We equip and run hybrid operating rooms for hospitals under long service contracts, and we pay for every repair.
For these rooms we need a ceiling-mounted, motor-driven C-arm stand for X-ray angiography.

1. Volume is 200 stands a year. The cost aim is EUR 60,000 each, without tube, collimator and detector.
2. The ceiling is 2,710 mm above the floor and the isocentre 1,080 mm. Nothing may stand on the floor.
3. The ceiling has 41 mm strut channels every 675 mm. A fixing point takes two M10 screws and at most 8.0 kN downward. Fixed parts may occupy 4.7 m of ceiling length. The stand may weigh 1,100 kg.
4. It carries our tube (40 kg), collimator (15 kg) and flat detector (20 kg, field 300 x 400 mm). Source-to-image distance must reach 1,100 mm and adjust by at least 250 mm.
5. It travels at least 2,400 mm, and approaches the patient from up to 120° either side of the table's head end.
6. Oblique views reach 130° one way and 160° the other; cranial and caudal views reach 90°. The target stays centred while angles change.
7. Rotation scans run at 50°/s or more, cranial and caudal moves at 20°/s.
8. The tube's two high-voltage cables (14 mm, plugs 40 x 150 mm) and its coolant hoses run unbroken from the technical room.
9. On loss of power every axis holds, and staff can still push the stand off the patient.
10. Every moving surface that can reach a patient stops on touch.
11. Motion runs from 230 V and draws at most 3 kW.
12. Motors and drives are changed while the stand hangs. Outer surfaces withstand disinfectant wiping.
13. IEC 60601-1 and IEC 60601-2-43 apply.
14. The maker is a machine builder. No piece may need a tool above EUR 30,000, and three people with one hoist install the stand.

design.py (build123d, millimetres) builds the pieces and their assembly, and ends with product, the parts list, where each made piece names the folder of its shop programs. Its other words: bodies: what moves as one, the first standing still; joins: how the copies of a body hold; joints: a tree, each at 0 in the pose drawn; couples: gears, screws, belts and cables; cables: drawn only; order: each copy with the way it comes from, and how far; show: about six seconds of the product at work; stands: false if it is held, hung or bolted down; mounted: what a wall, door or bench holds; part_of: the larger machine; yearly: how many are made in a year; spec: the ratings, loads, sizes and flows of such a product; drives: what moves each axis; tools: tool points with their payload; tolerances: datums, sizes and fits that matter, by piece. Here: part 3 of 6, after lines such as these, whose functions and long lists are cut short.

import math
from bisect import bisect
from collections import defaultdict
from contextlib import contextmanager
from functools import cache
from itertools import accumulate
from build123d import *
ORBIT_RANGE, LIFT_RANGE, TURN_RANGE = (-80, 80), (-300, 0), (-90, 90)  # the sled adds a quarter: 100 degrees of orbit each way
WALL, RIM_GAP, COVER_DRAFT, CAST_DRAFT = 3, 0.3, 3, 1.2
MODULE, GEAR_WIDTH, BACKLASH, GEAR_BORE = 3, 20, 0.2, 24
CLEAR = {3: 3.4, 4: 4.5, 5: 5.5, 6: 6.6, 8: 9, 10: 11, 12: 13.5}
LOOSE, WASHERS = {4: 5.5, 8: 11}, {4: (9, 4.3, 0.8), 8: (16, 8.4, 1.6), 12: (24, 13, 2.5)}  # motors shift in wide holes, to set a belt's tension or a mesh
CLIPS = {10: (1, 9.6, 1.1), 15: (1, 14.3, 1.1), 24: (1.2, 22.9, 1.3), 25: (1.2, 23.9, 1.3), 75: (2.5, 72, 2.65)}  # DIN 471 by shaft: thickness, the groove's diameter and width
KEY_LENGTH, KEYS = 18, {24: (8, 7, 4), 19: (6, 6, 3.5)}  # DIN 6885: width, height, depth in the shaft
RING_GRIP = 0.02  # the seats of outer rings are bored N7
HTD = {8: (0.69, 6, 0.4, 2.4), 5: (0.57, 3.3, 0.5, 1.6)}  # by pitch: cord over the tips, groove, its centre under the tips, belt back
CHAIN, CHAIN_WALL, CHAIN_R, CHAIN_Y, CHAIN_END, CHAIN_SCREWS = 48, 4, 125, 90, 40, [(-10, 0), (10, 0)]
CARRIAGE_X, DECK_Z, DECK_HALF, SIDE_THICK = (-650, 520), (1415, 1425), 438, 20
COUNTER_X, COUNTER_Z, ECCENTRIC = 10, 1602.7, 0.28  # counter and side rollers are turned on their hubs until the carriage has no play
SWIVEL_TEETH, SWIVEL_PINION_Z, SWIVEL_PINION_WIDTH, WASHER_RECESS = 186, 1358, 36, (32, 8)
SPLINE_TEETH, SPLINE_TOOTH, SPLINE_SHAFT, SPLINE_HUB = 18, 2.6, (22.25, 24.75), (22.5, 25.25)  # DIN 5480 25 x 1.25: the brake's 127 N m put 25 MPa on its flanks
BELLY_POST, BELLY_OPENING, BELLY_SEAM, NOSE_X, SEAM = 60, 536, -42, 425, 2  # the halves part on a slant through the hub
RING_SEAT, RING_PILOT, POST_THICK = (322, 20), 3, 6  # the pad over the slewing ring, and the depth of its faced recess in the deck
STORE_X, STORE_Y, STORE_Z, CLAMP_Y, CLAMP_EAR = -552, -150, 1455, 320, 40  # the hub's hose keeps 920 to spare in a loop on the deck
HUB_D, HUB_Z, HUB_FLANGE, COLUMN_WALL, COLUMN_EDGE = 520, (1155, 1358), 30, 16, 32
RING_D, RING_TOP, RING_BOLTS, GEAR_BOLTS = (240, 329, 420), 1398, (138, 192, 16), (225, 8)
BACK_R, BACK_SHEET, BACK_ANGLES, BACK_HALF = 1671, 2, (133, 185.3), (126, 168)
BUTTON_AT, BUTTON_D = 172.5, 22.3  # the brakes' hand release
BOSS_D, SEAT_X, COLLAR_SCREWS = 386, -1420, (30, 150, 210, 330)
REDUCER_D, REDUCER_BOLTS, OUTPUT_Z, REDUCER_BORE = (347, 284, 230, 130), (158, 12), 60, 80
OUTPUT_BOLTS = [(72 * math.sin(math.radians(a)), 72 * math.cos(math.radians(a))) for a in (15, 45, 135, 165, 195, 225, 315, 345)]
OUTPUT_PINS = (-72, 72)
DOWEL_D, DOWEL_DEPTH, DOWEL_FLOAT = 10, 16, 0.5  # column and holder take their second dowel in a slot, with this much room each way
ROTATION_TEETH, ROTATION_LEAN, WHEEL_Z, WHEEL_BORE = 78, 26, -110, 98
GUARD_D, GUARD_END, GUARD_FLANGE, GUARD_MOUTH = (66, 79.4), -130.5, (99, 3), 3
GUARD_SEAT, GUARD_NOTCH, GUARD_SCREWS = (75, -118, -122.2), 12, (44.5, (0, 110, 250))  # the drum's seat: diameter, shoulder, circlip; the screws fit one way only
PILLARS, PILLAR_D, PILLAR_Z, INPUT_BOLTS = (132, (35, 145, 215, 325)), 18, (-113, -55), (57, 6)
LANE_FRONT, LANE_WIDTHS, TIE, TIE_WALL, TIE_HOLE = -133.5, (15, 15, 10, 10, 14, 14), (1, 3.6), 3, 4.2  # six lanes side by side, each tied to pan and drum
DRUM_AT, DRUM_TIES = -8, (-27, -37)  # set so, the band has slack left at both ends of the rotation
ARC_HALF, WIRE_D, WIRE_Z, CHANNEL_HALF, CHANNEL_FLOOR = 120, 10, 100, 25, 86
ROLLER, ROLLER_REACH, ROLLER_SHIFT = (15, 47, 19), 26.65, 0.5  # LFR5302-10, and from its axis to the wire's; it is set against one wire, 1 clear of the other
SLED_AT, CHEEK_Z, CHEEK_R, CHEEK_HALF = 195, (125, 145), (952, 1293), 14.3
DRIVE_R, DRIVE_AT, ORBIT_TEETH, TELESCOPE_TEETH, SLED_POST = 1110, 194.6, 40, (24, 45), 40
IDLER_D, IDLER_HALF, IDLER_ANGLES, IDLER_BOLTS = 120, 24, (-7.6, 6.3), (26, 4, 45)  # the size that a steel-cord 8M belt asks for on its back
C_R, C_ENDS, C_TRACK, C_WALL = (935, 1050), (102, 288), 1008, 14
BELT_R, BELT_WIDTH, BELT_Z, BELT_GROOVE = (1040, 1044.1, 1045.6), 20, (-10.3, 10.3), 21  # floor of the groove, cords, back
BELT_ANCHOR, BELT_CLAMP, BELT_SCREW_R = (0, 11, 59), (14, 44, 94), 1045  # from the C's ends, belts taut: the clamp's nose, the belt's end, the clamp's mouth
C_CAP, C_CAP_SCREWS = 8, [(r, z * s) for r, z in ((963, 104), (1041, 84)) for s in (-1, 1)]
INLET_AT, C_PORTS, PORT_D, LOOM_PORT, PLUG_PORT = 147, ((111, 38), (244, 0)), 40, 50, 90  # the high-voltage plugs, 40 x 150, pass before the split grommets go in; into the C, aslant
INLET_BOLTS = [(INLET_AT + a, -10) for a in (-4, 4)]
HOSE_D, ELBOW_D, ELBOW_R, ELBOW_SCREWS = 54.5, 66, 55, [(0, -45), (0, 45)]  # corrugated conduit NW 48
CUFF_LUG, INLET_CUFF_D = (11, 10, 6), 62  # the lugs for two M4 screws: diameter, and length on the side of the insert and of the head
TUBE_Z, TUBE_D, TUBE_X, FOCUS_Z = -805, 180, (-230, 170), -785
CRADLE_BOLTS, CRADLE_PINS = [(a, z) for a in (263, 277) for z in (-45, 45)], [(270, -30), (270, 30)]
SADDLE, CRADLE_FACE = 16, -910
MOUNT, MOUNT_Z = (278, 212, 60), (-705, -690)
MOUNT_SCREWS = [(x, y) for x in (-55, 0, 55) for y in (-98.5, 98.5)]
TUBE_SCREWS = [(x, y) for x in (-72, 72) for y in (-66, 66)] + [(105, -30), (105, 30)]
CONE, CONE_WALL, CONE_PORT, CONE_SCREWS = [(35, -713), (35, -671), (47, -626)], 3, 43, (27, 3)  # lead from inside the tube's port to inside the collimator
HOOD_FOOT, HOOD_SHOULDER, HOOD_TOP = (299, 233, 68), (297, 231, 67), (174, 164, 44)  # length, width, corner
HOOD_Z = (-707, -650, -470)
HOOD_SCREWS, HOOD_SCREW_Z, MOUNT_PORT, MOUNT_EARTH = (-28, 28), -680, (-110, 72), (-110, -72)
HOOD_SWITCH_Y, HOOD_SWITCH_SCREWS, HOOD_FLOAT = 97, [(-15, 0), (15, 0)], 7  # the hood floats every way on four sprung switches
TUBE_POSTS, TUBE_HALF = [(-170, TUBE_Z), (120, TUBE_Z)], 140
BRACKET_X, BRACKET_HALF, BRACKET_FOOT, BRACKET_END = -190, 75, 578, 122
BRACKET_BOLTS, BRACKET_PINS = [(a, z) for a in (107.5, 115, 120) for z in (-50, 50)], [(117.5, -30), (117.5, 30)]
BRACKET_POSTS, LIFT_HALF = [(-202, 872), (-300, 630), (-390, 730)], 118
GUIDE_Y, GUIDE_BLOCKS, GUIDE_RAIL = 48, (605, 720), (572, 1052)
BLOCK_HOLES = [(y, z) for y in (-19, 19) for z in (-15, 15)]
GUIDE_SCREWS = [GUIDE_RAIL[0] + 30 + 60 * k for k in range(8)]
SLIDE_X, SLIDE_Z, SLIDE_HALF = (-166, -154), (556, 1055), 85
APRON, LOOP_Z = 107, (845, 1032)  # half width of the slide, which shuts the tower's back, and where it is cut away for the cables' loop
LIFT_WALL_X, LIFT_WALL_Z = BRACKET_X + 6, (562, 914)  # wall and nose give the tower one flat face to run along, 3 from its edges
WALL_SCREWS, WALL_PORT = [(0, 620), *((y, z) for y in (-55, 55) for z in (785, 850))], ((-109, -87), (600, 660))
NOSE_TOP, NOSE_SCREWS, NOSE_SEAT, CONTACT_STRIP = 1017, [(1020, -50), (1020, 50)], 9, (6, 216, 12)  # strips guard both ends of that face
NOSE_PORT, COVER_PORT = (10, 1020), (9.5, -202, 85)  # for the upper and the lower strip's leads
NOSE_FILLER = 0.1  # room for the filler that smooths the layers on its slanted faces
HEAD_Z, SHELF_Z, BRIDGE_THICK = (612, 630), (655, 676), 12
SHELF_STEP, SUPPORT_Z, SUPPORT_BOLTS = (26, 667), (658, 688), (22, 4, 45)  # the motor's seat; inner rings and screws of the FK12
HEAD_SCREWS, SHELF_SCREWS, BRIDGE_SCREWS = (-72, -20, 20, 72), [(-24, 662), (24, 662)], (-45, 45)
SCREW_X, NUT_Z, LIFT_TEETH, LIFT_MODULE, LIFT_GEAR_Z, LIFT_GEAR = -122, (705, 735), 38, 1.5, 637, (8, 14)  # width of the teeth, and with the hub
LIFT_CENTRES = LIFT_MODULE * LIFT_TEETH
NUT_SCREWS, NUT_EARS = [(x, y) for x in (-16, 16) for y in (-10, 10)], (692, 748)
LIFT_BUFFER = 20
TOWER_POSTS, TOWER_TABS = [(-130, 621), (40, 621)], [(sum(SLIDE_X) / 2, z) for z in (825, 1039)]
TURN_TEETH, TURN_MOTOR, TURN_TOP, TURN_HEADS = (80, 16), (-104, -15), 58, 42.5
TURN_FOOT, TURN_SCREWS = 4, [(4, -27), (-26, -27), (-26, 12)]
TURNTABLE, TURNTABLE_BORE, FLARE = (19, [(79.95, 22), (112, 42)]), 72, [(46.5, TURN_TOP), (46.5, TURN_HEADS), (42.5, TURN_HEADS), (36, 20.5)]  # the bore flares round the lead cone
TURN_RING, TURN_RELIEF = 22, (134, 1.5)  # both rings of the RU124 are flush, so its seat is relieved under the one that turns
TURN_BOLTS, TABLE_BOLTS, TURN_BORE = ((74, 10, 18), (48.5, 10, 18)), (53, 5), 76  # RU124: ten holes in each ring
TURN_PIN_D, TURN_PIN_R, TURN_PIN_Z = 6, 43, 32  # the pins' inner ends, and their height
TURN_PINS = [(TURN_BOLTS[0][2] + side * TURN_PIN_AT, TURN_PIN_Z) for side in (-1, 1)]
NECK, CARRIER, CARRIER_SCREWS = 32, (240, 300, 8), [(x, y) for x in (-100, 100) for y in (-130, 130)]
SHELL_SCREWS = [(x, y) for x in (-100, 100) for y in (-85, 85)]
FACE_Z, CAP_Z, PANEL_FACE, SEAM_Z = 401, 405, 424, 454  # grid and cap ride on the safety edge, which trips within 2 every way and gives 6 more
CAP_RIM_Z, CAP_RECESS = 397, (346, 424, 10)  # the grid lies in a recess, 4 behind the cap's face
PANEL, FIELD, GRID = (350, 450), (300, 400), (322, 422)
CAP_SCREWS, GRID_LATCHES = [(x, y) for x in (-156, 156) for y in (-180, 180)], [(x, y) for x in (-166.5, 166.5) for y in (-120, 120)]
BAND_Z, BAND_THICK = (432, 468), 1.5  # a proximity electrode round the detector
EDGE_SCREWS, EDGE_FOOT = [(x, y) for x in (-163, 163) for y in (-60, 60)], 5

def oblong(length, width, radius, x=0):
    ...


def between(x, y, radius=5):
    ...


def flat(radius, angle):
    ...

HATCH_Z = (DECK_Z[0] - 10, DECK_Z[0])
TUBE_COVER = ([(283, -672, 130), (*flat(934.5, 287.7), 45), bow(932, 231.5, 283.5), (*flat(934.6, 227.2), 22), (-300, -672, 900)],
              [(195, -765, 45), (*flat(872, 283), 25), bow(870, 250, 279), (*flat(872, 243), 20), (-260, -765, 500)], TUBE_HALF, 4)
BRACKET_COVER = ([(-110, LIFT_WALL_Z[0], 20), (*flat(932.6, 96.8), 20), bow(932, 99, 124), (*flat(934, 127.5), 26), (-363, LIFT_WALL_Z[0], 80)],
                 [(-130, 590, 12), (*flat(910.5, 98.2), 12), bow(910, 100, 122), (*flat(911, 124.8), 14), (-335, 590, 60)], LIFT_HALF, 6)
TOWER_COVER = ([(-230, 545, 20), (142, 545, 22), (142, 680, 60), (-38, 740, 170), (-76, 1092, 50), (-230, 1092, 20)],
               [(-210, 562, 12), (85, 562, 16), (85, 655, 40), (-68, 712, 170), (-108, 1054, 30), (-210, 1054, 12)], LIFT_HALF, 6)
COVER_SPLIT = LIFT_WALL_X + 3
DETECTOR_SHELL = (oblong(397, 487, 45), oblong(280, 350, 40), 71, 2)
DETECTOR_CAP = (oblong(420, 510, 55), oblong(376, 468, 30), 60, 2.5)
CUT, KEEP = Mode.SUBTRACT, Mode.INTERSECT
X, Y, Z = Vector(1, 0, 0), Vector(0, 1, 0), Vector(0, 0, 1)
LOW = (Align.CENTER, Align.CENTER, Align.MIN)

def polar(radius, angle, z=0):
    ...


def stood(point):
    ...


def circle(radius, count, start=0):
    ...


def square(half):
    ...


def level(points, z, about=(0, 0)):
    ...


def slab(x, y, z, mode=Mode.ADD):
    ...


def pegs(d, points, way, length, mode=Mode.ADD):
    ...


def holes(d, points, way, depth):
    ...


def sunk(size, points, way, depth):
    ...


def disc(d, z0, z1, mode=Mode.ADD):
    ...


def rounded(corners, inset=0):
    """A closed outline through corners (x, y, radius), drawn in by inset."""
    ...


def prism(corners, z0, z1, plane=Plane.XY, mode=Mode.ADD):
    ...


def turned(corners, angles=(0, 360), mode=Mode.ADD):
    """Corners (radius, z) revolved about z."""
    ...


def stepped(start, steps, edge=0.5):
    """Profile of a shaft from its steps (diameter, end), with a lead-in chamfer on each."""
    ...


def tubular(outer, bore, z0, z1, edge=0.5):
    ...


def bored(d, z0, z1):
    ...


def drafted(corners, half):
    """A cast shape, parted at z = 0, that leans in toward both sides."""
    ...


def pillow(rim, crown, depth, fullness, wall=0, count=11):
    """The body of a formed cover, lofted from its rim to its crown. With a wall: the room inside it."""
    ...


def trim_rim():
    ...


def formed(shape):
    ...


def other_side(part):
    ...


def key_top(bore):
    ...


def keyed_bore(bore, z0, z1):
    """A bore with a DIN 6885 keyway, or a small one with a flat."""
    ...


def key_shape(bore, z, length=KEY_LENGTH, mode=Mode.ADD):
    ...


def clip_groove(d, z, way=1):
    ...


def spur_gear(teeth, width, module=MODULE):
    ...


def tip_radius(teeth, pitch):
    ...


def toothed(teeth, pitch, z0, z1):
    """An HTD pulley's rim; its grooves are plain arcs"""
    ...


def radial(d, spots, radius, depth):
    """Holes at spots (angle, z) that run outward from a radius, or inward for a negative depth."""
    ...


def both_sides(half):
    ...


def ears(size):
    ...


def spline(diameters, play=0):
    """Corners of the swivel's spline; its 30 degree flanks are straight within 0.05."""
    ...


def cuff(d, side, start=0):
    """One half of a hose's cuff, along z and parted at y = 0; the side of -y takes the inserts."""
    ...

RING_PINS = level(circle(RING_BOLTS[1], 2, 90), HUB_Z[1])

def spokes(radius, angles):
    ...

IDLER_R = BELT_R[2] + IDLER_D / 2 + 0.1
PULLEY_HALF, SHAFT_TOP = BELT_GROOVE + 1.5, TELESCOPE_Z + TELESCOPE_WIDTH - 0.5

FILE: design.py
# the inlet's horn: middle and heading of each section (inward from the C's face, along it, across it), and its diameter
INLET_ROWS = [((3, 0, -10), (1, 0, 0), 108), ((32, 0, -5), (10, 0, 4), 112), ((62, 0, 20), (6, 0, 8), 114), ((76, 2, 62), (2, 1, 10), 114),
              ((78, 8, 112), (0, 2, 10), 108), ((75, 24, 158), (0, 5, 9), 92), ((70, 54, 192), (0, 8, 6), 74), ((66, 88, 212), (0, 9, 5), 60)]


def inlet_planes():
    def along(inward, ahead, across):
        return polar(-inward, INLET_AT, across) + polar(ahead, INLET_AT + 90)

    return [Plane(polar(C_R[0], INLET_AT) + along(*middle), along(*heading).cross(along(-1, -1, 1)), along(*heading)) for middle, heading, _ in INLET_ROWS]


INLET_CUFF = inlet_planes()[-1]


def make_cable_inlet():
    planes = inlet_planes()
    with BuildPart() as inlet:
        turned([(C_R[0] - 6, -72, 2), (C_R[0], -72), (C_R[0], 52), (C_R[0] - 6, 52, 2)], (INLET_AT - 5, INLET_AT + 5))
        prism(oblong(120, 156, 55), -10, 10, Plane(planes[0].origin, Z, planes[0].z_dir), KEEP)
        add(Solid.make_loft([Wire.make_circle(row[2] / 2, plane) for row, plane in zip(INLET_ROWS, planes)]))
        planes[0], planes[-1] = planes[0].offset(-4), planes[-1].offset(1)
        add(Solid.make_loft([Wire.make_circle(row[2] / 2 - 2.5, plane) for row, plane in zip(INLET_ROWS, planes)]), mode=CUT)
        radial(CLEAR[5], INLET_BOLTS, C_R[0] + 1, -8)
        add(INLET_CUFF * ring(INLET_CUFF_D + 1, HOSE_D + 1.5, WALL))
        add(INLET_CUFF * cuff(INLET_CUFF_D, -1, WALL))
    return inlet.part


def make_inlet_saddle():
    with BuildPart() as saddle:
        add(INLET_CUFF * cuff(INLET_CUFF_D, 1, WALL + RIM_GAP))
    return saddle.part


# ======== tube end
CRADLE_LENGTH, SADDLE_HALF = 144, (150, 70)


def cradle_body(stock=0):
    """A U round the tube on a saddle, parted across the tube; with stock, top and seat are left to be machined."""
    top, floor, seat = MOUNT_Z[0] + 4, TUBE_Z - TUBE_D / 2 - 2, -C_R[0] - 3
    half = [(60, -922, 40), (MOUNT[1] / 2, -866, 70), (MOUNT[1] / 2, top), (91, top), (91, floor, 90)]
    add(Plane.YZ * drafted(half + [(-c[0], *c[1:]) for c in reversed(half)], CRADLE_LENGTH / 2))
    (length, width), face = SADDLE_HALF, CRADLE_FACE
    add(Solid.make_loft([Plane.YZ.offset(x) * rounded([(-w, low), (w, low), (w, high, 3), (-w, high, 3)]) for x, w, low, high in
                         ((-length, width - 3, seat + 4, face - 3), (0, width, seat, face), (length, width - 3, seat + 4, face - 3))], ruled=True))
    if not stock:
        pegs(2 * C_R[0], [(0, -150, 0)], Y, 300, KEEP)
        slab((-200, 200), (-200, 200), (MOUNT_Z[0], 0), CUT)


def make_tube_cradle():
    with BuildPart() as cradle:
        cradle_body()
        holes(6, level(MOUNT_SCREWS, MOUNT_Z[0]), -Z, 20)
        for angle, z in CRADLE_BOLTS:
            sunk(8, [stood(polar(C_R[0] - SADDLE, angle, z))], stood(polar(1, angle)), SADDLE + 1)
        holes(10, [stood(polar(C_R[0] + 1, a, z)) for a, z in CRADLE_PINS], Z, 17)
    return cradle.part


def make_mounting_plate():
    low, top = MOUNT_Z
    with BuildPart() as plate:
        prism(oblong(*MOUNT), low, top)
        turn_seat(top, -Z, top - low)
        for size, spots in ((6, MOUNT_SCREWS), (8, TUBE_SCREWS)):
            holes(CLEAR[size], level(spots, top), -Z, top - low)
        holes(24, level([MOUNT_PORT], top), -Z, top - low)
        holes(5, level([MOUNT_EARTH], top), -Z, top - low)
        holes(4, [p for x in HOOD_SCREWS for side in (-1, 1) for p in level(HOOD_SWITCH_SCREWS, top, (x, side * HOOD_SWITCH_Y))], -Z, top - low)
    return plate.part


def turn_seat(face, way, thick):
    """Beam port and screw holes for a crossed-roller ring and its gearmotor."""
    holes(TURN_BORE, [(0, 0, face)], way, thick)
    holes(TURN_RELIEF[0], [(0, 0, face)], way, TURN_RELIEF[1])
    holes(5, level(circle(*TURN_BOLTS[0]), face), way, thick)
    holes(4, [(p.X, -way.Z * p.Y, face) for p in level(TURN_SCREWS, 0, TURN_MOTOR)], way, thick)


def beam_radius(z):
    """The cone that lights the whole panel with the lift right out, to the next half millimetre."""
    return math.ceil(math.hypot(*FIELD) * (z - FOCUS_Z) / (PANEL_FACE + LIFT_RANGE[0] - FOCUS_Z)) / 2


def make_turntable():
    with BuildPart() as table:
        turned(stepped(TURNTABLE[0], [*TURNTABLE[1], (116, TURN_TOP - 1)]))
        toothed(TURN_TEETH[0], 5, 42, TURN_TOP)
        bored(TURNTABLE_BORE, TURNTABLE[0], TURN_TOP)
        turned([(0, TURN_TOP), *FLARE, (0, FLARE[-1][1])], mode=CUT)
        holes(CLEAR[5], level(circle(*TURN_BOLTS[1]), TURN_TOP), -Z, 36)
        holes(9, level(circle(*TURN_BOLTS[1]), TURN_TOP), -Z, TURN_TOP - TURN_HEADS)
        holes(6, level(circle(*TABLE_BOLTS), TURN_TOP), -Z, 14)
        radial(TURN_PIN_D, TURN_PINS, TURNTABLE_BORE / 2, TURN_BOLTS[0][0] - TURNTABLE_BORE / 2)
    return table.part


def hood_body(wall=0):
    foot, shoulder, top = HOOD_Z
    rows = [(foot - wall, HOOD_FOOT), (shoulder - wall / 6, HOOD_SHOULDER), (top - wall, HOOD_TOP)]
    solid = Solid.make_loft([Pos(0, 0, z) * rounded(oblong(*sizes), wall * (0.85 if sizes == HOOD_TOP else 1)) for z, sizes in rows], ruled=True)
    solid = solid.fillet(55 - wall, solid.edges().filter_by_position(Axis.Z, shoulder - 1, shoulder + 1))
    return solid.fillet(16 - wall, solid.faces().sort_by(Axis.Z)[-1].edges())


def make_collimator_hood():
    with BuildPart() as hood:
        add(hood_body())
        add(hood_body(WALL), mode=CUT)
        holes(CLEAR[5], [(x, -150, HOOD_SCREW_Z) for x in HOOD_SCREWS], Y, 300)
    return hood.part


TUBE_NOTCHES, BRACKET_NOTCHES = [((260, 280), 74), ((241.3, 246.7), 50)], [((98, 122.2), 80)]  # angles, depth from the rim
NOTCH_R, NOTCH_WIDTH = 927, 20
HOOD_OPENING = oblong(HOOD_FOOT[0] + 2 * HOOD_FLOAT, HOOD_FOOT[1] + 2 * HOOD_FLOAT, HOOD_FOOT[2] + HOOD_FLOAT)


def notches(rows):
    for (start, end), depth in rows:
        with BuildSketch() as notch:
            SlotArc(Edge.make_circle(NOTCH_R, start_angle=start, end_angle=end), NOTCH_WIDTH)
        extrude(notch.sketch, depth, both=True, mode=CUT)


@cache
def make_left_tube_cover():
    with BuildPart() as cover:
        formed(TUBE_COVER)
        notches(TUBE_NOTCHES)
        prism(HOOD_OPENING, 650, 760, Plane.XZ, CUT)
        holes(CLEAR[5], level(TUBE_POSTS, 100), Z, 50)
    return cover.part


def make_right_tube_cover():
    return other_side(make_left_tube_cover())


# ======== detector end
def bracket_body(stock=0):
    """Saddle, front wall, web and two bosses as cast; with stock, the two seats are left to be machined."""
    front, wall, seat = BRACKET_X + 4, BRACKET_X - 22, C_R[0] + 4
    middle, peak = (C_ENDS[0] + BRACKET_END) / 2 + 0.5, 1 / math.cos(math.radians(8))
    inner, corner = C_R[0] - SADDLE - 1, flat(seat + 0.5, C_ENDS[0] + 0.4)
    add(drafted([(wall, BRACKET_FOOT, 3), (front, BRACKET_FOOT), (front, 895), corner, (*flat(seat * peak, middle), seat), flat(seat + 0.5, BRACKET_END), (*flat(inner + 0.3, BRACKET_END), 3),
                 (*flat(inner * peak, middle), inner * 0.98), (wall, 893.5, 8)], BRACKET_HALF))
    add(drafted([(wall + 4, BRACKET_FOOT + 6), (wall + 4, 898), flat(inner + 9, middle), flat(inner + 5, BRACKET_END - 0.5), (-324, BRACKET_FOOT + 6, 60)], 8))
    for x, y in BRACKET_POSTS[1:]:
        add(drafted([(x + a, y + b, r) for a, b, r in oblong(24, 24, 11)], BRACKET_HALF))
    if not stock:
        disc(2 * C_R[0], -100, 100, KEEP)
        slab((BRACKET_X, 0), (0, 1000), (-100, 100), CUT)


def make_lift_bracket():
    with BuildPart() as bracket:
        bracket_body()
        for angle, z in BRACKET_BOLTS:
            sunk(8, [polar(C_R[0] - SADDLE, angle, z)], polar(1, angle), SADDLE + 1)
        radial(10, BRACKET_PINS, C_R[0] + 1, -SADDLE - 4)
        radial(24, C_PORTS[:1], C_R[0] + 1, -SADDLE - 4)
        holes(4, [(BRACKET_X, z + b, side * GUIDE_Y + a) for z in GUIDE_BLOCKS for side in (-1, 1) for a, b in BLOCK_HOLES], -X, 10)
        holes(8, [(BRACKET_X, z, 0) for z in NUT_EARS], -X, 19)
        holes(5, [(BRACKET_X, z, y) for y, z in WALL_SCREWS], -X, 14)
        for side in (-1, 1):
            holes(5, level(BRACKET_POSTS, side * BRACKET_HALF), -Z * side, 12)
    return bracket.part


def make_lift_wall():
    """It shuts the bracket's covers; blocks and nut stand in a window that the tower never uncovers."""
    (low, top), thick = LIFT_WALL_Z, LIFT_WALL_X - BRACKET_X
    side, sill = GUIDE_Y + 25, GUIDE_BLOCKS[0] - 33
    with BuildPart() as wall:
        prism(both_sides([(LIFT_HALF, low, 10), (LIFT_HALF, top, 2)]), 0, thick)
        prism(both_sides([(20, NUT_EARS[0] - 12, 3), (20, sill, 3), (side, sill, 3), (side, NUT_EARS[1] + 12, 3)]), 0, thick, mode=CUT)
        prism(between(*WALL_PORT, 10), 0, thick, mode=CUT)
        sunk(5, level(WALL_SCREWS, thick), -Z, thick)
    return wall.part


C_FACE = Plane((0, 0, 0), polar(1, C_ENDS[0]), polar(1, C_ENDS[0] - 90)).offset(C_CAP)
NOSE_SIDE = Plane((0, 0, 0), Z, -X)


def make_c_nose():
    """It fills the wedge between the C's cap and the tower; the wipers end in its pockets."""
    def on_cap(radius):
        return tuple(C_FACE.from_local_coords((radius, 0, NOSE_FILLER)))[:2]

    top, skin = (NOSE_TOP - C_FACE.origin.Y) / C_FACE.x_dir.Y, LIFT_WALL_X - 2
    near, far = on_cap(C_TRACK - CHANNEL_HALF), on_cap(C_TRACK + CHANNEL_HALF)
    back = Plane(NOSE_SIDE.location * C_FACE.location)
    with BuildPart() as nose:
        prism([on_cap(C_R[0] - 1), (LIFT_WALL_X, on_cap(C_R[0] - 1)[1]), (LIFT_WALL_X, NOSE_TOP), on_cap(top)], -LIFT_HALF, LIFT_HALF, NOSE_SIDE)
        for side in (-1, 1):
            prism([near, (skin, near[1]), (skin, NOSE_TOP - 2), far], side * CHANNEL_FLOOR, side * ARC_HALF, NOSE_SIDE, CUT)
        holes(CLEAR[4], map(back.from_local_coords, NOSE_SCREWS), back.z_dir, NOSE_SEAT)
        holes(7.5, map(back.offset(NOSE_SEAT - NOSE_FILLER).from_local_coords, NOSE_SCREWS), back.z_dir, 20)
        prism(oblong(40 + NOSE_PORT[0], NOSE_PORT[0], 4, NOSE_PORT[1] + 20), 0, NOSE_PORT[0], back, CUT)
    return nose.part


def make_nut_bracket():
    low, top = NUT_Z
    with BuildPart() as bracket:
        foot, nose = BRACKET_X + 10, SCREW_X + 24
        prism([(BRACKET_X, low - 23), (foot, low - 23, 2), (foot, low, 5.5), (nose, low, 2), (nose, top, 2), (foot, top, 5.5), (foot, top + 23, 2), (BRACKET_X, top + 23)], -20, 20)
        holes(28, [(SCREW_X, low, 0)], Y, top - low)
        holes(5, [(sum(SLIDE_X) / 2, low, 0)], Y, top - low)
        holes(CLEAR[4], [(SCREW_X + x, low, z) for x, z in NUT_SCREWS], Y, top - low)
        holes(CLEAR[8], [(BRACKET_X, y, 0) for y in NUT_EARS], X, 10)
    return bracket.part


def make_slide_plate():
    (low, top), thick = SLIDE_Z, SLIDE_X[1] - SLIDE_X[0]
    tab, (start, end) = LIFT_HALF - WALL, LOOP_Z
    half = [(APRON, low, 30), (APRON, start - 45, 9), (tab, start - 30, 2), (tab, start, 6), (SLIDE_HALF, start, 9), (SLIDE_HALF, end, 9), (tab, end, 2),
            (tab, top - 10), (APRON, top, 2), (22, top, 2), (22, NUT_Z[0] - LIFT_BUFFER, 9)]
    with BuildPart() as plate:
        prism(both_sides(half), 0, thick)
        holes(4, [(side * GUIDE_Y, z, 0) for side in (-1, 1) for z in GUIDE_SCREWS], Z, thick)
        sunk(8, [(y, sum(HEAD_Z) / 2, 0) for y in HEAD_SCREWS], Z, thick)
        sunk(6, level(SHELF_SCREWS, 0), Z, thick)
        for side in (-1, 1):
            holes(5, [(side * tab, z, thick / 2) for _, z in TOWER_TABS], -X * side, 13)
        holes(5, [(y, top, thick / 2) for y in BRIDGE_SCREWS], -Y, 11)
    return plate.part


def make_head_plate():
    (low, top), back = HEAD_Z, SLIDE_X[1]
    with BuildPart() as plate:
        prism([(back, -SLIDE_HALF), (88, -SLIDE_HALF, 40), (88, SLIDE_HALF, 40), (back, SLIDE_HALF)], low, top)
        turn_seat(low, Z, top - low)
        holes(8, [(back, y, (low + top) / 2) for y in HEAD_SCREWS], X, 22)
        for side in (-1, 1):
            holes(5, [(x, side * SLIDE_HALF, z) for x, z in TOWER_POSTS], -Y * side, 12)
    return plate.part


def make_motor_shelf():
    (low, top), back = SHELF_Z, SLIDE_X[1]
    with BuildPart() as shelf:
        prism([(back, -38), (-88, -38, 6), (-88, 96, 6), (back, 96)], low, top)
        holes(36, [(SCREW_X, 0, low)], Z, top - low)
        holes(50, [(SCREW_X, LIFT_CENTRES, low)], Z, top - low)
        holes(4, level(circle(*SUPPORT_BOLTS), low, (SCREW_X, 0)) + level(square(24.75), low, (SCREW_X, LIFT_CENTRES)), Z, top - low)
        slab((back, 0), (SHELF_STEP[0], 100), (SHELF_STEP[1], top), CUT)
        holes(6, [(back, y, z) for y, z in SHELF_SCREWS], X, 17)
    return shelf.part


def make_top_bridge():  # ties the slide's legs and ends its travel
    low = SLIDE_Z[1]
    with BuildPart() as bridge:
        prism([(SLIDE_X[0], -55, 3), (-148, -55, 6), (SCREW_X + 19, -16, 10), (SCREW_X + 19, 16, 10), (-148, 55, 6), (SLIDE_X[0], 55, 3)], low, low + BRIDGE_THICK)
        holes(26 - RING_GRIP, [(SCREW_X, 0, low)], Z, 8)  # seat of a bearing 6000
        holes(22, [(SCREW_X, 0, low)], Z, BRIDGE_THICK)
        holes(CLEAR[5], [(sum(SLIDE_X) / 2, y, low) for y in BRIDGE_SCREWS], Z, BRIDGE_THICK)
    return bridge.part


@cache
def make_left_bracket_cover():
    with BuildPart() as cover:
        formed(BRACKET_COVER)
        slab((BRACKET_X - 0.5, 0), (400, 1100), (-10, 150), CUT)
        notches(BRACKET_NOTCHES)
        holes(COVER_PORT[0], [(COVER_PORT[1], LIFT_WALL_Z[0], COVER_PORT[2])], Y, 20)
        holes(CLEAR[5], level(BRACKET_POSTS, 100), Z, 50)
    return cover.part


def make_right_bracket_cover():
    return other_side(make_left_bracket_cover())


NECK_D = 120


@cache
def make_left_tower_cover():
    with BuildPart() as cover:
        formed(TOWER_COVER)
        slab((-300, COVER_SPLIT), (400, 1200), (-10, 150), CUT)
        holes(NECK_D + 10, [(0, 530, 0)], Y, 40)
        holes(CLEAR[5], level(TOWER_POSTS + TOWER_TABS, 100), Z, 50)
    return cover.part


def make_right_tower_cover():
    return other_side(make_left_tower_cover())


CARRIER_TOP = HEAD_Z[0] - TURN_TOP - NECK


def make_detector_neck():
    with BuildPart() as neck:
        turned(tubular(NECK_D, TURN_BORE, CARRIER_TOP, CARRIER_TOP + NECK, 1))
        holes(CLEAR[6], level(circle(*TABLE_BOLTS), CARRIER_TOP), Z, NECK)
    return neck.part


def make_detector_carrier():
    length, width, thick = CARRIER
    with BuildPart() as carrier:
        prism(oblong(length, width, 20), -thick, 0)
        disc(TURN_BORE, -thick, 0, CUT)
        sunk(6, level(circle(*TABLE_BOLTS), -thick), Z, thick)
        sunk(6, level(CARRIER_SCREWS, 0), -Z, thick)
        holes(5, level(SHELL_SCREWS, 0), -Z, thick)
    return carrier.part


def make_detector_shell():
    with BuildPart() as shell:
        formed(DETECTOR_SHELL)
        disc(NECK_D + 4, 0, 100, CUT)
        holes(CLEAR[5], level(SHELL_SCREWS, 0), Z, 100)
        holes(15, level(CARRIER_SCREWS, 0), Z, 100)
    return shell.part


def grid_recess(wall=0):
    """With a wall: what the recess takes from the room inside the cap."""
    face = DETECTOR_CAP[2]
    floor = face - CAP_Z + CAP_RIM_Z - wall
    return Solid.make_loft([Pos(0, 0, z) * rounded(oblong(*CAP_RECESS), -wall - (z - floor - wall) * math.tan(math.radians(2 * COVER_DRAFT))) for z in (floor, face + 1)])


def make_detector_cap():  # closed, so that a touch anywhere moves it; its rim stands 8 clear of the shell
    with BuildPart() as cap:
        add(pillow(*DETECTOR_CAP) - grid_recess())
        fillet(cap.faces().sort_by(Axis.Z)[-1].inner_wires()[0].edges(), WALL)
        add(pillow(*DETECTOR_CAP, WALL) - grid_recess(WALL), mode=CUT)
        trim_rim()
        sunk(3, level(CAP_SCREWS, DETECTOR_CAP[2] - CAP_Z + CAP_RIM_Z), -Z, WALL)
        holes(CLEAR[4], level(GRID_LATCHES, 0), Z, 100)
    return cap.part


# ======== bought parts
CAP_HEADS = {3: 5.5, 4: 7, 5: 8.5, 6: 10, 8: 13, 10: 16, 12: 18, 16: 24}
STANDARDS = {"Screw": "ISO4762", "Sunk screw": "ISO10642", "Button screw": "ISO7380", "Set screw": "ISO4026", "Dowel": "ISO2338"}


def fastener(name):
    kind, _, size = name.rpartition(" ")
    d, length = map(int, size.lstrip("M").split("x"))
    tip = [(0, -length), (0.4 * d, -length), (d / 2, 0.1 * d - length)]
    head = {"Screw": [(d / 2, 0), (CAP_HEADS[d] / 2, 0), (CAP_HEADS[d] / 2, d), (0, d)],
            "Sunk screw": [(d / 2, -0.62 * d), (1.12 * d, 0), (0, 0)],
            "Set screw": [(d / 2, 0), (0, 0)],
            "Button screw": [(d / 2, 0), (0.95 * d, 0), (0.95 * d, 0.1 * d), (0.75 * d, 0.37 * d), (0.42 * d, 0.55 * d), (0, 0.55 * d)]}.get(kind)
    with BuildPart() as part:
        turned(tip + head if head else stepped(0, [(d, length)]))
        if head:
            prism(circle(0.36 * d, 6), head[-1][1] - 0.4 * d, head[-1][1], mode=CUT)
    return part.part


def diamond_pin():
    """A dowel whose upper half bears on two lands only; x points at its round partner."""
    with BuildPart() as pin:
        turned(stepped(0, [(DOWEL_D, 12), (DOWEL_D - 0.01, 24)]))
        for side in (-1, 1):
            prism([(side * x, y) for x, y in ((1, -5), (4, 0), (1, 5), (6, 5), (6, -5))], 12, 24, mode=CUT)
    return pin.part


def ring(outer, bore, width):
    with BuildPart() as part:
        disc(outer, 0, width)
        disc(bore, 0, width, CUT)
    return part.part


def nut(height=10.8, collar=3.6):
    with BuildPart() as part:
        prism(circle(10.39, 6), 0, height)
        if collar:
            turned([(0, height), (8.45, height), (7.2, height + collar), (0, height + collar)])
        disc(12, 0, height + collar, CUT)
    return part.part


def circlip(d):
    thick, groove, _ = CLIPS[d]
    with BuildPart() as clip:
        add(ring(round(1.15 * d + 2), groove, thick))
        slab((-d, 0), (-1.5, 1.5), (0, thick), CUT)
    return clip.part


def cable_tie(d):  # drawn without its head
    """Drawn tight round a lane and the wall behind it; the wall's face is x = 0, and the lane runs along z."""
    def loop(grow):
        half, back = d / 2 + grow, -TIE_WALL - 0.05 - grow
        return [(back, -half, grow), (d + grow, -half, half - 0.1), (d + grow, half, half - 0.1), (back, half, grow)]

    with BuildPart() as tie:
        prism(loop(TIE[0]), -TIE[1] / 2, TIE[1] / 2)
        prism(loop(0), -TIE[1] / 2, TIE[1] / 2, mode=CUT)
    return tie.part


def eccentric_roller(hub, head=None):
    """As set: the roller stands off its screw toward x."""
    with BuildPart() as roller:
        turned(stepped(-12, [(10, 0), (14, hub)]))
        prism(circle(9.2, 6), 0, hub)
        add(Pos(ECCENTRIC, 0) * lathed(stepped(hub, [(26, hub + 11)])))
        if head:
            prism(circle(head[0] / math.sqrt(3), 6), hub + 11, hub + 11 + head[1])
    return roller.part


def chain_bracket():
    """It stands on z = 0, and the chain leaves it along x."""
    with BuildPart() as bracket:
        Box(CHAIN_END, CHAIN, CHAIN, align=LOW)
        slab((-CHAIN_END, CHAIN_END), (CHAIN_WALL - CHAIN / 2, CHAIN / 2 - CHAIN_WALL), (CHAIN_WALL, CHAIN - CHAIN_WALL), CUT)
        holes(5, level(CHAIN_SCREWS, 0), Z, CHAIN_WALL)
    return bracket.part


def release_button():
    neck, catch = BUTTON_D / 2 - 0.15, -BACK_SHEET - 0.1
    return lathed([(0, -28), (neck - 1, -28), (neck - 1, -8), (neck + 0.65, catch), (neck, catch), (neck, 0), (15, 0), (15, 8, 1), (12, 8), (12, 6), (0, 6)])


def hose_clamp():
    height = STORE_Z - DECK_Z[1]
    with BuildPart() as clamp:
        pegs(2 * height - 0.2, [(0, -10, height)], Y, 20)
        slab((-6, CLAMP_EAR + 8), (-10, 10), (0, 3))
        holes(HOSE_D, [(0, -10, height)], Y, 20)
        holes(CLEAR[5], [(CLAMP_EAR, 0, 0)], Z, 3)
    return clamp.part


def spacer(length):
    with BuildPart() as part:
        prism(circle(4.6, 6), 0, length)
        disc(5, -8, 0)
        disc(5, length - 14, length, CUT)
    return part.part


def lid_spacer():
    with BuildPart() as part:
        prism(circle(4.6, 6), 0, BELLY_POST)
        disc(5, 0, 14, CUT)
        disc(5, BELLY_POST - 14, BELLY_POST, CUT)
    return part.part


def key(bore, length=KEY_LENGTH):
    with BuildPart() as part:
        key_shape(bore, 0, length)
    return part.part


def lathed(corners):
    with BuildPart() as part:
        turned(corners)
    return part.part


def track_roller():  # the groove is a Gothic arch that hugs the wire, drawn with straight flanks
    bore, rim, half = (size / 2 for size in ROLLER)
    seat = ROLLER_REACH - (WIRE_D / 2 + 0.03) / math.cos(math.radians(30))
    flank = (rim - seat) / math.tan(math.radians(30))
    return lathed([(bore, -half, 1), (rim, -half), (rim, -flank), (seat, 0), (rim, flank), (rim, half), (bore, half, 1)])


PULLEYS = {"Orbit pulley": (ORBIT_TEETH, 8, 2 * PULLEY_HALF, GEAR_BORE), "Small pulley": (TURN_TEETH[1], 5, 14, 10)}  # teeth, pitch, width, bore


def set_screw_seat(piece):
    """Where a pulley's M4 set screw bears on the key or the flat."""
    *_, width, bore = PULLEYS[piece]
    return Vector(key_top(bore) if bore in KEYS else bore / 2 - 1, 0, width / 2)


def stock_pulley(piece):
    teeth, pitch, width, bore = PULLEYS[piece]
    with BuildPart() as pulley:
        toothed(teeth, pitch, 1.5, width - 1.5)
        pegs(2 * tip_radius(teeth, pitch) + 6, [(0, 0, 0), (0, 0, width - 1.5)], Z, 1.5)
        keyed_bore(bore, 0, width)
        holes(4, [set_screw_seat(piece)], X, 40)
    return pulley.part


LIFT_SET_SCREW = Vector(4, 0, sum(LIFT_GEAR) / 2)


def lift_gear():
    with BuildPart() as gear:
        spur_gear(LIFT_TEETH, LIFT_GEAR[0], LIFT_MODULE)
        disc(22, *LIFT_GEAR)
        keyed_bore(10, 0, LIFT_GEAR[1])
        holes(4, [LIFT_SET_SCREW], X, 10)
    return gear.part


def along_belt(length):
    return math.degrees(length / BELT_R[1])


def belt_section(inner, outer, half=BELT_WIDTH / 2):
    return [(inner, -half), (outer, -half), (outer, half), (inner, half)]


BELT_ROOTS = BELT_R[2] - HTD[8][3]

def orbit_belt():
    """It is drawn running on under the loop that the sled lifts off it"""
    with BuildPart() as band:
        for inner, k in ((BELT_R[0] + 0.05, 2), (BELT_ROOTS, 1)):
            turned(belt_section(inner, BELT_R[2]), (C_ENDS[0] + along_belt(BELT_ANCHOR[k] + 0.5), C_ENDS[1] - along_belt(BELT_CLAMP[k] + 0.5)))
    return band.part


ORBIT_TIPS = tip_radius(ORBIT_TEETH, 8)
BELT_REACH = ORBIT_TIPS + HTD[8][3] + IDLER_D / 2 + 0.05


def belt_span(angle):
    """To the idler so many degrees from the pulley, which stands on x: where the belt leaves the pulley, and its free length."""
    span = polar(IDLER_R, abs(angle)) - (DRIVE_R, 0)
    return math.degrees(math.atan2(span.Y, span.X) - math.acos(BELT_REACH / span.length)), math.sqrt(span.length ** 2 - BELT_REACH ** 2)


def belt_path():
    """Length of the cords from end to end."""
    pulley, length = ORBIT_TIPS + HTD[8][0], BELT_R[1] * math.radians(C_ENDS[1] - C_ENDS[0]) - BELT_ANCHOR[1] - BELT_CLAMP[1]
    for angle in map(abs, IDLER_ANGLES):
        leave, free = belt_span(angle)
        length += free + math.radians(pulley * leave + (BELT_REACH - pulley) * (leave - angle) - BELT_R[1] * angle)
    return length


BELT_LENGTH = 8 * round(belt_path() / 1.001 / 8)  # whole teeth, stretched by a thousandth, some 650 N, by the tension screw


def orbit_belt_loop():
    """The same belt where it passes under both idlers and over the pulley, which stands on x."""
    pulley, faces = Vector(DRIVE_R, 0), (ORBIT_TIPS + 0.05, ORBIT_TIPS + HTD[8][3])
    with BuildPart() as loop:
        with BuildSketch():
            with BuildLine():
                for angle, side in zip(IDLER_ANGLES, (-1, 1)):
                    idler, leave, foot = polar(IDLER_R, angle), side * belt_span(angle)[0], angle + side * 12
                    for r in faces:
                        ThreePointArc(*(pulley + polar(r, a) for a in (0, leave / 2, leave)))
                        Line(pulley + polar(r, leave), idler - polar(BELT_REACH - r, leave))
                        ThreePointArc(*(idler - polar(BELT_REACH - r, a) for a in (leave, (leave + foot) / 2, foot)))
                    Line(*(idler - polar(BELT_REACH - r, foot) for r in faces))
            make_face()
            Circle(BELT_R[2] + 0.02, mode=CUT)
        extrude(amount=BELT_WIDTH / 2, both=True)
    return loop.part


def belt_clamp(sizes):
    """It lies ahead of a C's end at angle 0; the teeth of its jaw are left off"""
    nose, end, mouth = map(along_belt, sizes)
    with BuildPart() as clamp:
        turned(belt_section(BELT_R[0] + 0.05, C_R[1]), (nose, mouth))
        turned(belt_section(BELT_ROOTS, BELT_R[2], BELT_WIDTH), (end, mouth + 1), CUT)
        holes(6, [(BELT_SCREW_R, 0)], Y, sizes[1] - 1.5)
    return clamp.part


def belt(teeth, pitch, width, *others):
    """A toothed belt, counter-clockwise from a pulley at the origin round the others; its teeth are left off"""
    centres = [Vector(), *map(Vector, others)]
    with BuildPart() as part:
        for rise, mode in ((HTD[pitch][3], Mode.ADD), (0.05, CUT)):
            wheels = [(centre, tip_radius(n, pitch) + rise) for centre, n in zip(centres, teeth)]
            runs = list(zip(wheels, wheels[1:] + wheels[:1]))
            leave = [math.degrees(math.atan2((q - p).Y, (q - p).X) - math.acos((a - b) / (q - p).length)) for (p, a), (q, b) in runs]
            with BuildSketch():
                with BuildLine():
                    for k, ((p, a), (q, b)) in enumerate(runs):
                        wrap = (leave[k] - leave[k - 1]) % 360
                        ThreePointArc(*(p + polar(a, leave[k] - wrap * share) for share in (1, 0.5, 0)))
                        Line(p + polar(a, leave[k]), q + polar(b, leave[k]))
                make_face()
            extrude(amount=width, dir=Z, mode=mode)
    return part.part


def servo(plane, size, length, plug):
    """Motor, brake and encoder cap in a row from a plane, and the socket for the hybrid cable."""
    prism(oblong(size, size, size / 5), 0, 0.55 * length, plane)
    pegs(0.94 * size, [plane.origin], plane.z_dir, 0.78 * length)
    pegs(0.7 * size, [plane.origin], plane.z_dir, length)
    pegs(min(0.16 * length, 22), [plane.origin + plane.z_dir * 0.89 * length], plug, size / 2)


def angle_gearmotor(box, motor, length, pilot, bore, plug):
    """Its mounting face is z = 0, the output runs along z and the motor along x."""
    prism(oblong(box, box, box / 10), -box, 0)
    disc(pilot, 0, box / 30)
    servo(Plane((box / 2, 0, -box / 2), Y, X), motor, length, plug)
    disc(bore + 0.1, -box / 2, box, CUT)


def eared_gearmotor(box, motor, length, plug):
    with BuildPart() as unit:
        prism(oblong(box - 10, box + 48, 10), -10, 0)
        angle_gearmotor(box, motor, length, box - 10, GEAR_BORE, plug)
        holes(LOOSE[8], level(ears(box), 0), -Z, 10)
    return unit.part


def orbit_gearmotor():
    with BuildPart() as unit:
        angle_gearmotor(90, 80, 185, 59.95, 40, -Z)
        disc(40.1, -90, 5, CUT)
        disc(60.1, -55.05, -34.95, CUT)
        holes(8, level(circle(48, 4, 45), 0), -Z, 18)
    return unit.part


def orbit_output():
    with BuildPart() as sleeve:
        disc(40, -CHEEK_Z[1], -55)
        disc(60, -110, -90)
        keyed_bore(GEAR_BORE, -CHEEK_Z[1], -55)
    return sleeve.part


def turn_gearmotor():
    with BuildPart() as unit:
        angle_gearmotor(40, 36, 52, 22, 10, Z)
        prism([(-33, -11, 3), (19, -11), (19, 32, 3), (-33, 32, 3)], -40, TURN_FOOT - 40)
        holes(LOOSE[4], [(y, -x, -40) for x, y in TURN_SCREWS], Z, TURN_FOOT)
    return unit.part


def travel_gearmotor():
    with BuildPart() as unit:
        prism(oblong(62, 62, 6), -90, 0)
        disc(40, 0, 5)
        servo(Plane((0, 0, -90), X, -Z), 60, 150, X)
        disc(GEAR_BORE + 0.1, -45, 5, CUT)
        holes(6, level(square(22), 0), -Z, 14)
    return unit.part


def lift_motor():
    with BuildPart() as unit:
        prism(oblong(60, 60, 3), -8, 0)
        disc(49.95, 0, 3)
        turned(stepped(-150, [(42, -125), (54, -97), (58, -8)], 1))
        pegs(16, [(0, 0, -137)], X, 30)
        disc(10.1, -45, 3, CUT)
        holes(CLEAR[5], level(square(24.75), 0), -Z, 8)
    return unit.part


def output_shaft(d, inside, length, hub):
    """The turning part of a motor or gearmotor, with its key or flat."""
    with BuildPart() as shaft:
        turned(stepped(0.1 - inside, [(d - 0.01, length)]))
        if d in KEYS:
            key_shape(d, length - hub / 2, hub - 2)
        else:
            slab((d / 2 - 1, d), (-d, d), (length - hub, length), CUT)
    return shaft.part


def travel_output():
    with BuildPart() as shaft:
        add(output_shaft(GEAR_BORE, 45, 16 + GEAR_WIDTH - 0.5, GEAR_WIDTH))
        disc(30, 6, 16)
        holes(10, [(0, 0, 16 + GEAR_WIDTH)], -Z, 26)
    return shaft.part


SWIVEL_SHOULDER = HATCH_Z[1] - SWIVEL_PINION_Z - SWIVEL_PINION_WIDTH
SWIVEL_SHAFT = HATCH_Z[1] - SWIVEL_PINION_Z - WASHER_RECESS[1] - 0.5


def swivel_output():
    with BuildPart() as shaft:
        turned(stepped(-44.9, [(GEAR_BORE - 0.01, 6), (32, SWIVEL_SHOULDER)]))
        prism(spline(SPLINE_SHAFT), SWIVEL_SHOULDER, SWIVEL_SHAFT)
        holes(10, [(0, 0, SWIVEL_SHAFT)], -Z, 22)
    return shaft.part


def pinion_output(inside, end):
    """A gearmotor's shaft that keeps a pinion between a shoulder and a circlip."""
    with BuildPart() as shaft:
        add(output_shaft(GEAR_BORE, inside, end, GEAR_WIDTH))
        disc(30, 6, end - GEAR_WIDTH)
        turned(stepped(end - 2, [(GEAR_BORE - 0.01, end + 3)]))
        clip_groove(GEAR_BORE, end)
    return shaft.part


def lift_motor_shaft():
    end = SHELF_STEP[1] - LIFT_GEAR_Z
    with BuildPart() as shaft:
        add(output_shaft(10, 45, end + 3, LIFT_GEAR[1] + 3))
        clip_groove(10, end)
    return shaft.part


RING_FACE = DECK_Z[0] + RING_PILOT


def slewing_inner():
    with BuildPart() as part:
        a, b = RING_D[0] / 2, RING_D[1] / 2 - 0.03
        turned([(a, 1363), (b, 1363), (b, 1372), (b + 8, 1380), (b, 1388), (b, RING_FACE - 0.5), (b - 0.5, RING_FACE), (a, RING_FACE)])
        holes(12, level(circle(RING_BOLTS[0], RING_BOLTS[2]), RING_FACE), -Z, 26)
    return part.part


def slewing_outer():
    with BuildPart() as part:
        a, b = RING_D[1] / 2 + 0.03, RING_D[2] / 2
        turned([(b, HUB_Z[1]), (a, HUB_Z[1]), (a, 1372), (a + 8, 1380), (a, 1388), (a, RING_TOP), (b, RING_TOP)])
        holes(CLEAR[12], level(circle(*RING_BOLTS[1:], 11.25), RING_TOP), -Z, 50)
        holes(DOWEL_D, RING_PINS, Z, 20)
    return part.part


def reducer_case():
    flange, body, output, tube = (d / 2 for d in REDUCER_D)
    with BuildPart() as case:
        turned([(tube + 0.05, PILLAR_Z[1]), (body - 0.03, PILLAR_Z[1], 1), (body - 0.03, 0), (flange, 0), (flange, 30), (body - 3, 30), (body - 3, 50), (output + 0.05, 50), (output + 0.05, 10), (tube + 0.05, 10)])
        holes(CLEAR[12], level(circle(*REDUCER_BOLTS, 15), 0), Z, 30)
        holes(8, level(spokes(*PILLARS), PILLAR_Z[1]), Z, 18)
        radial(5, [(a, 15) for a in COLLAR_SCREWS], flange, -12)
    return case.part


GUARD_THREADS = [p.rotate(Axis.Z, DRUM_AT) for p in level(spokes(*GUARD_SCREWS), OUTPUT_Z - GUARD_FLANGE[1])]


def reducer_output():
    with BuildPart() as flange:
        turned(stepped(10.1, [(REDUCER_D[2], OUTPUT_Z)]))
        holes(10, [(x, 0, OUTPUT_Z) for x in OUTPUT_PINS], -Z, 15)
        disc(REDUCER_BORE, 0, 70, CUT)
        disc(GUARD_FLANGE[0] + 1, OUTPUT_Z - GUARD_FLANGE[1], OUTPUT_Z, CUT)
        holes(12, level(OUTPUT_BOLTS, OUTPUT_Z), -Z, 24)
        holes(3, GUARD_THREADS, -Z, 8)
    return flange.part


def reducer_input():
    face = WHEEL_Z + GEAR_WIDTH
    with BuildPart() as tube:
        turned(stepped(face - 6, [(WHEEL_BORE - 0.06, face), (REDUCER_D[3], 10)]))
        disc(REDUCER_BORE + 10, face - 6, 10, CUT)
        holes(6, level(circle(*INPUT_BOLTS), face), Z, 16)
    return tube.part


def turn_outer():
    with BuildPart() as part:
        turned([(82.5, 0), (62.03, 0), (62.03, 7), (66.03, 11), (62.03, 15), (62.03, TURN_RING), (82.5, TURN_RING)])
        holes(CLEAR[5], level(circle(*TURN_BOLTS[0]), 0), Z, TURN_RING)
    return part.part


def turn_inner():
    with BuildPart() as part:
        turned([(40, 0), (62, 0), (62, 7), (66, 11), (62, 15), (62, TURN_RING), (40, TURN_RING)])
        holes(5, level(circle(*TURN_BOLTS[1]), TURN_RING), -Z, 14)
    return part.part


def guide_section(play=0):
    half = [(7.5 + play, 0), (7.5 + play, 6 + play), (5.5 + play, 8 + play), (5.5 + play, 10 - play), (7.5 + play, 12 - play), (7.5 + play, 15 + play)]
    return [(SLIDE_X[0] - x, y) for y, x in half + [(-y, x) for y, x in reversed(half)]]


def guide_rail():
    with BuildPart() as rail:
        prism(guide_section(), *GUIDE_RAIL)
        holes(CLEAR[4], [(SLIDE_X[0] - 15, 0, z) for z in GUIDE_SCREWS], X, 15)
        holes(7.5, [(SLIDE_X[0] - 15, 0, z) for z in GUIDE_SCREWS], X, 5.3)
    return rail.part


def guide_block():
    with BuildPart() as block:
        slab((BRACKET_X, BRACKET_X + 8), (-23.5, 23.5), (-20, 20))
        slab((BRACKET_X + 0.5, BRACKET_X + 19.7), (-15, 15), (-30.5, 30.5))
        prism(guide_section(0.02), -40, 40, mode=CUT)
        holes(CLEAR[4], [(BRACKET_X, y, z) for y, z in BLOCK_HOLES], X, 8)
    return block.part


def ball_screw():
    end, shoulder = LIFT_GEAR_Z - 3, LIFT_GEAR_Z + LIFT_GEAR[1]
    with BuildPart() as screw:
        turned(stepped(end, [(9.99, shoulder), (12, SUPPORT_Z[0]), (12.01, SUPPORT_Z[1]), (16, SLIDE_Z[1] - 2), (13, SLIDE_Z[1]), (10.01, SLIDE_Z[1] + 8)]))
        slab((4, 6), (-5, 5), (end, shoulder), CUT)
        clip_groove(10, LIFT_GEAR_Z, -1)
    return screw.part


def ball_nut():
    with BuildPart() as part:
        turned(stepped(NUT_Z[0] - 10, [(48, NUT_Z[0]), (27.97, NUT_Z[1] + 10), (26, NUT_Z[1] + 17)]))
        slab((-30, 30), (-20, 20), (600, 800), KEEP)
        disc(16.06, 600, 800, CUT)
        holes(4, level(NUT_SCREWS, NUT_Z[0]), -Z, 10)
    return part.part


def spindle_support():
    with BuildPart() as unit:
        disc(35.97, SHELF_Z[1] - 17, SHELF_Z[1])
        prism(oblong(44, 44, 4), SHELF_Z[1], SHELF_Z[1] + 10)
        disc(18.06, 600, 700, CUT)
        holes(CLEAR[4], level(circle(*SUPPORT_BOLTS), SHELF_Z[1]), Z, 10)
    return unit.part


TUBE_SOCKETS, TUBE_NIPPLES = [(-36, TUBE_Z), (36, TUBE_Z)], [(-16, TUBE_Z - 45), (16, TUBE_Z - 45), (0, TUBE_Z + 45)]


def xray_tube():
    with BuildPart() as tube:
        pegs(TUBE_D, [(TUBE_X[0], 0, TUBE_Z)], X, TUBE_X[1] - TUBE_X[0])
        fillet(tube.edges().filter_by(GeomType.CIRCLE), 18)
        prism(oblong(202, 156, 10, 18), TUBE_Z, MOUNT_Z[0])
        pegs(44, [(TUBE_X[0], y, z) for y, z in TUBE_SOCKETS], -X, 22)
        pegs(14, [(TUBE_X[0], y, z) for y, z in TUBE_NIPPLES], -X, 22)
        pegs(20, [(x, -92, z) for x, z in TUBE_POSTS], Y, 184)
        disc(2 * CONE[0][0] + 0.4, CONE[0][1], MOUNT_Z[0], CUT)
        holes(3, level(circle(*CONE_SCREWS), CONE[0][1]), -Z, 7)
        holes(8, level(TUBE_SCREWS, MOUNT_Z[0]), -Z, 18)
        for side in (-1, 1):
            holes(5, [(x, 92 * side, z) for x, z in TUBE_POSTS], -Y * side, 10)
    return tube.part


def lead_cone():
    floor = CONE[0][1]
    with BuildPart() as cone:
        turned([*CONE, *((r - CONE_WALL, z) for r, z in reversed(CONE))])
        disc(2 * CONE[0][0], floor, floor + CONE_WALL)
        disc(CONE_PORT, floor, floor + CONE_WALL, CUT)
        holes(CLEAR[3], level(circle(*CONE_SCREWS), floor), Z, CONE_WALL)
    return cone.part


def collimator():
    """With its shutters open, through which its screws are reached."""
    height, inlet = 115, CONE[-1][0] + 1
    with BuildPart() as unit:
        turned([(inlet, 0), (91, 0, 3), (91, 60), (80, height, 3), (beam_radius(MOUNT_Z[1] + TURN_TOP + height) + 1, height), (60, 50), (60, 10), (inlet, 10)])
        holes(CLEAR[6], level(circle(*TABLE_BOLTS), 0), Z, 10)
    return unit.part


PANEL_Z = (PANEL_FACE, CARRIER_TOP - CARRIER[2])


def flat_detector():
    with BuildPart() as panel:
        prism(oblong(*PANEL, 25), PANEL_Z[0], 472)
        prism(oblong(230, 290, 15), 472, PANEL_Z[1])
        disc(50, PANEL_Z[1] - 10, PANEL_Z[1], CUT)
        holes(6, level(CARRIER_SCREWS, PANEL_Z[1]), -Z, 15)
        holes(8, level(SHELL_SCREWS, PANEL_Z[1]), -Z, 5)
        slab((0, PANEL[0]), (-4, 4), (PANEL_Z[1] - 10, PANEL_Z[1]), CUT)  # for the safety edge's lead
        holes(4, level(EDGE_SCREWS, PANEL_FACE), Z, 9)
    return panel.part


def scatter_grid():
    with BuildPart() as grid:
        prism(oblong(*GRID, 10), FACE_Z, CAP_Z)
    return grid.part


def grid_latch():
    """Its sprung tongue lies along x, over the grid's frame, and a finger turns it aside."""
    thick = CAP_Z - FACE_Z
    with BuildPart() as latch:
        turned(stepped(-10, [(4, 0), (10, thick + 3)]))
        prism(between((0, 14), (-4, 4), 3), thick, thick + 2)
    return latch.part


def proximity_band():
    with BuildPart() as band:
        prism(oblong(*(size + 2 * BAND_THICK for size in PANEL), 25 + BAND_THICK), *BAND_Z)
        prism(oblong(*(size + 0.1 for size in PANEL), 25.05), *BAND_Z, mode=CUT)
    return band.part


def safety_edge():
    with BuildPart() as edge:
        prism(oblong(*PANEL, 25), CAP_Z + WALL, PANEL_FACE)
        prism(oblong(FIELD[0] + 2, FIELD[1] + 2, 2), CAP_Z, PANEL_FACE, mode=CUT)
        holes(3, level(CAP_SCREWS, CAP_Z + WALL), Z, 6.5)
        holes(4, level(GRID_LATCHES, CAP_Z + WALL), Z, 9)
        holes(CLEAR[4], level(EDGE_SCREWS, PANEL_FACE), -Z, EDGE_FOOT)
        holes(8, level(EDGE_SCREWS, PANEL_FACE - EDGE_FOOT), -Z, 20)
    return edge.part


HOOD_SIDE = HOOD_FOOT[1] / 2 - 0.4  # where its screws bear on the drafted wall
SWITCH_FACE = Vector(0, HOOD_SIDE - WALL - 0.15 - HOOD_SWITCH_Y, HOOD_SCREW_Z - MOUNT_Z[1])


def hood_switch():
    with BuildPart() as switch:
        slab((-20, 20), (-8, 8), (0, 3))
        slab((-10, 10), (-8, 8), (0, 20))
        pegs(9, [SWITCH_FACE], -Y, HOOD_FLOAT + 2)
        holes(5, [SWITCH_FACE], -Y, 11)
        holes(CLEAR[4], level(HOOD_SWITCH_SCREWS, 0), Z, 3)
    return switch.part


def sleeve(d, length, wall=1.5, rim=3):
    """A grommet, bushing or rivet nut: its flange lies under z = 0."""
    seat, flange = d / 2 + 0.02, min(wall, 5)
    return lathed([(d / 2 - wall, -flange), (d / 2 + rim, -flange), (d / 2 + rim, 0), (seat, 0), (seat, length), (d / 2 - wall, length)])


def cased(size, spots, d, foot, tapped=False):
    """A device in its case, on a foot with screw holes."""
    with BuildPart() as device:
        prism(oblong(*size[:2], 3), 0, size[2])
        prism(oblong(*(max(size[k] - 8, 2 * abs(spots[0][k]) + 2.4 * d) for k in (0, 1)), 3), 0, foot)
        holes(d if tapped else CLEAR[d], level(spots, 0), Z, foot)
    return device.part


# ======== where each copy sits, in the order of assembly
# Screws and studs go in with medium thread locker; the earth studs go in dry, on bare metal.
# Rollers and idlers turn on their own bearings, and are drawn in one piece with the link that carries them
# The turn belts are slipped on over the pulleys' ends with the motor slack; the order calls that "wound"
PLACES, BODIES = defaultdict(list), defaultdict(list)
ORDER, JOINS, JOINTS, COUPLES, DRIVES = [], [], [], [], []
benches = [ORDER]
FLIP = Rot(180, 0, 0)


def facing(point, way, x=None):
    return Plane(point, x_dir=x, z_dir=way).location
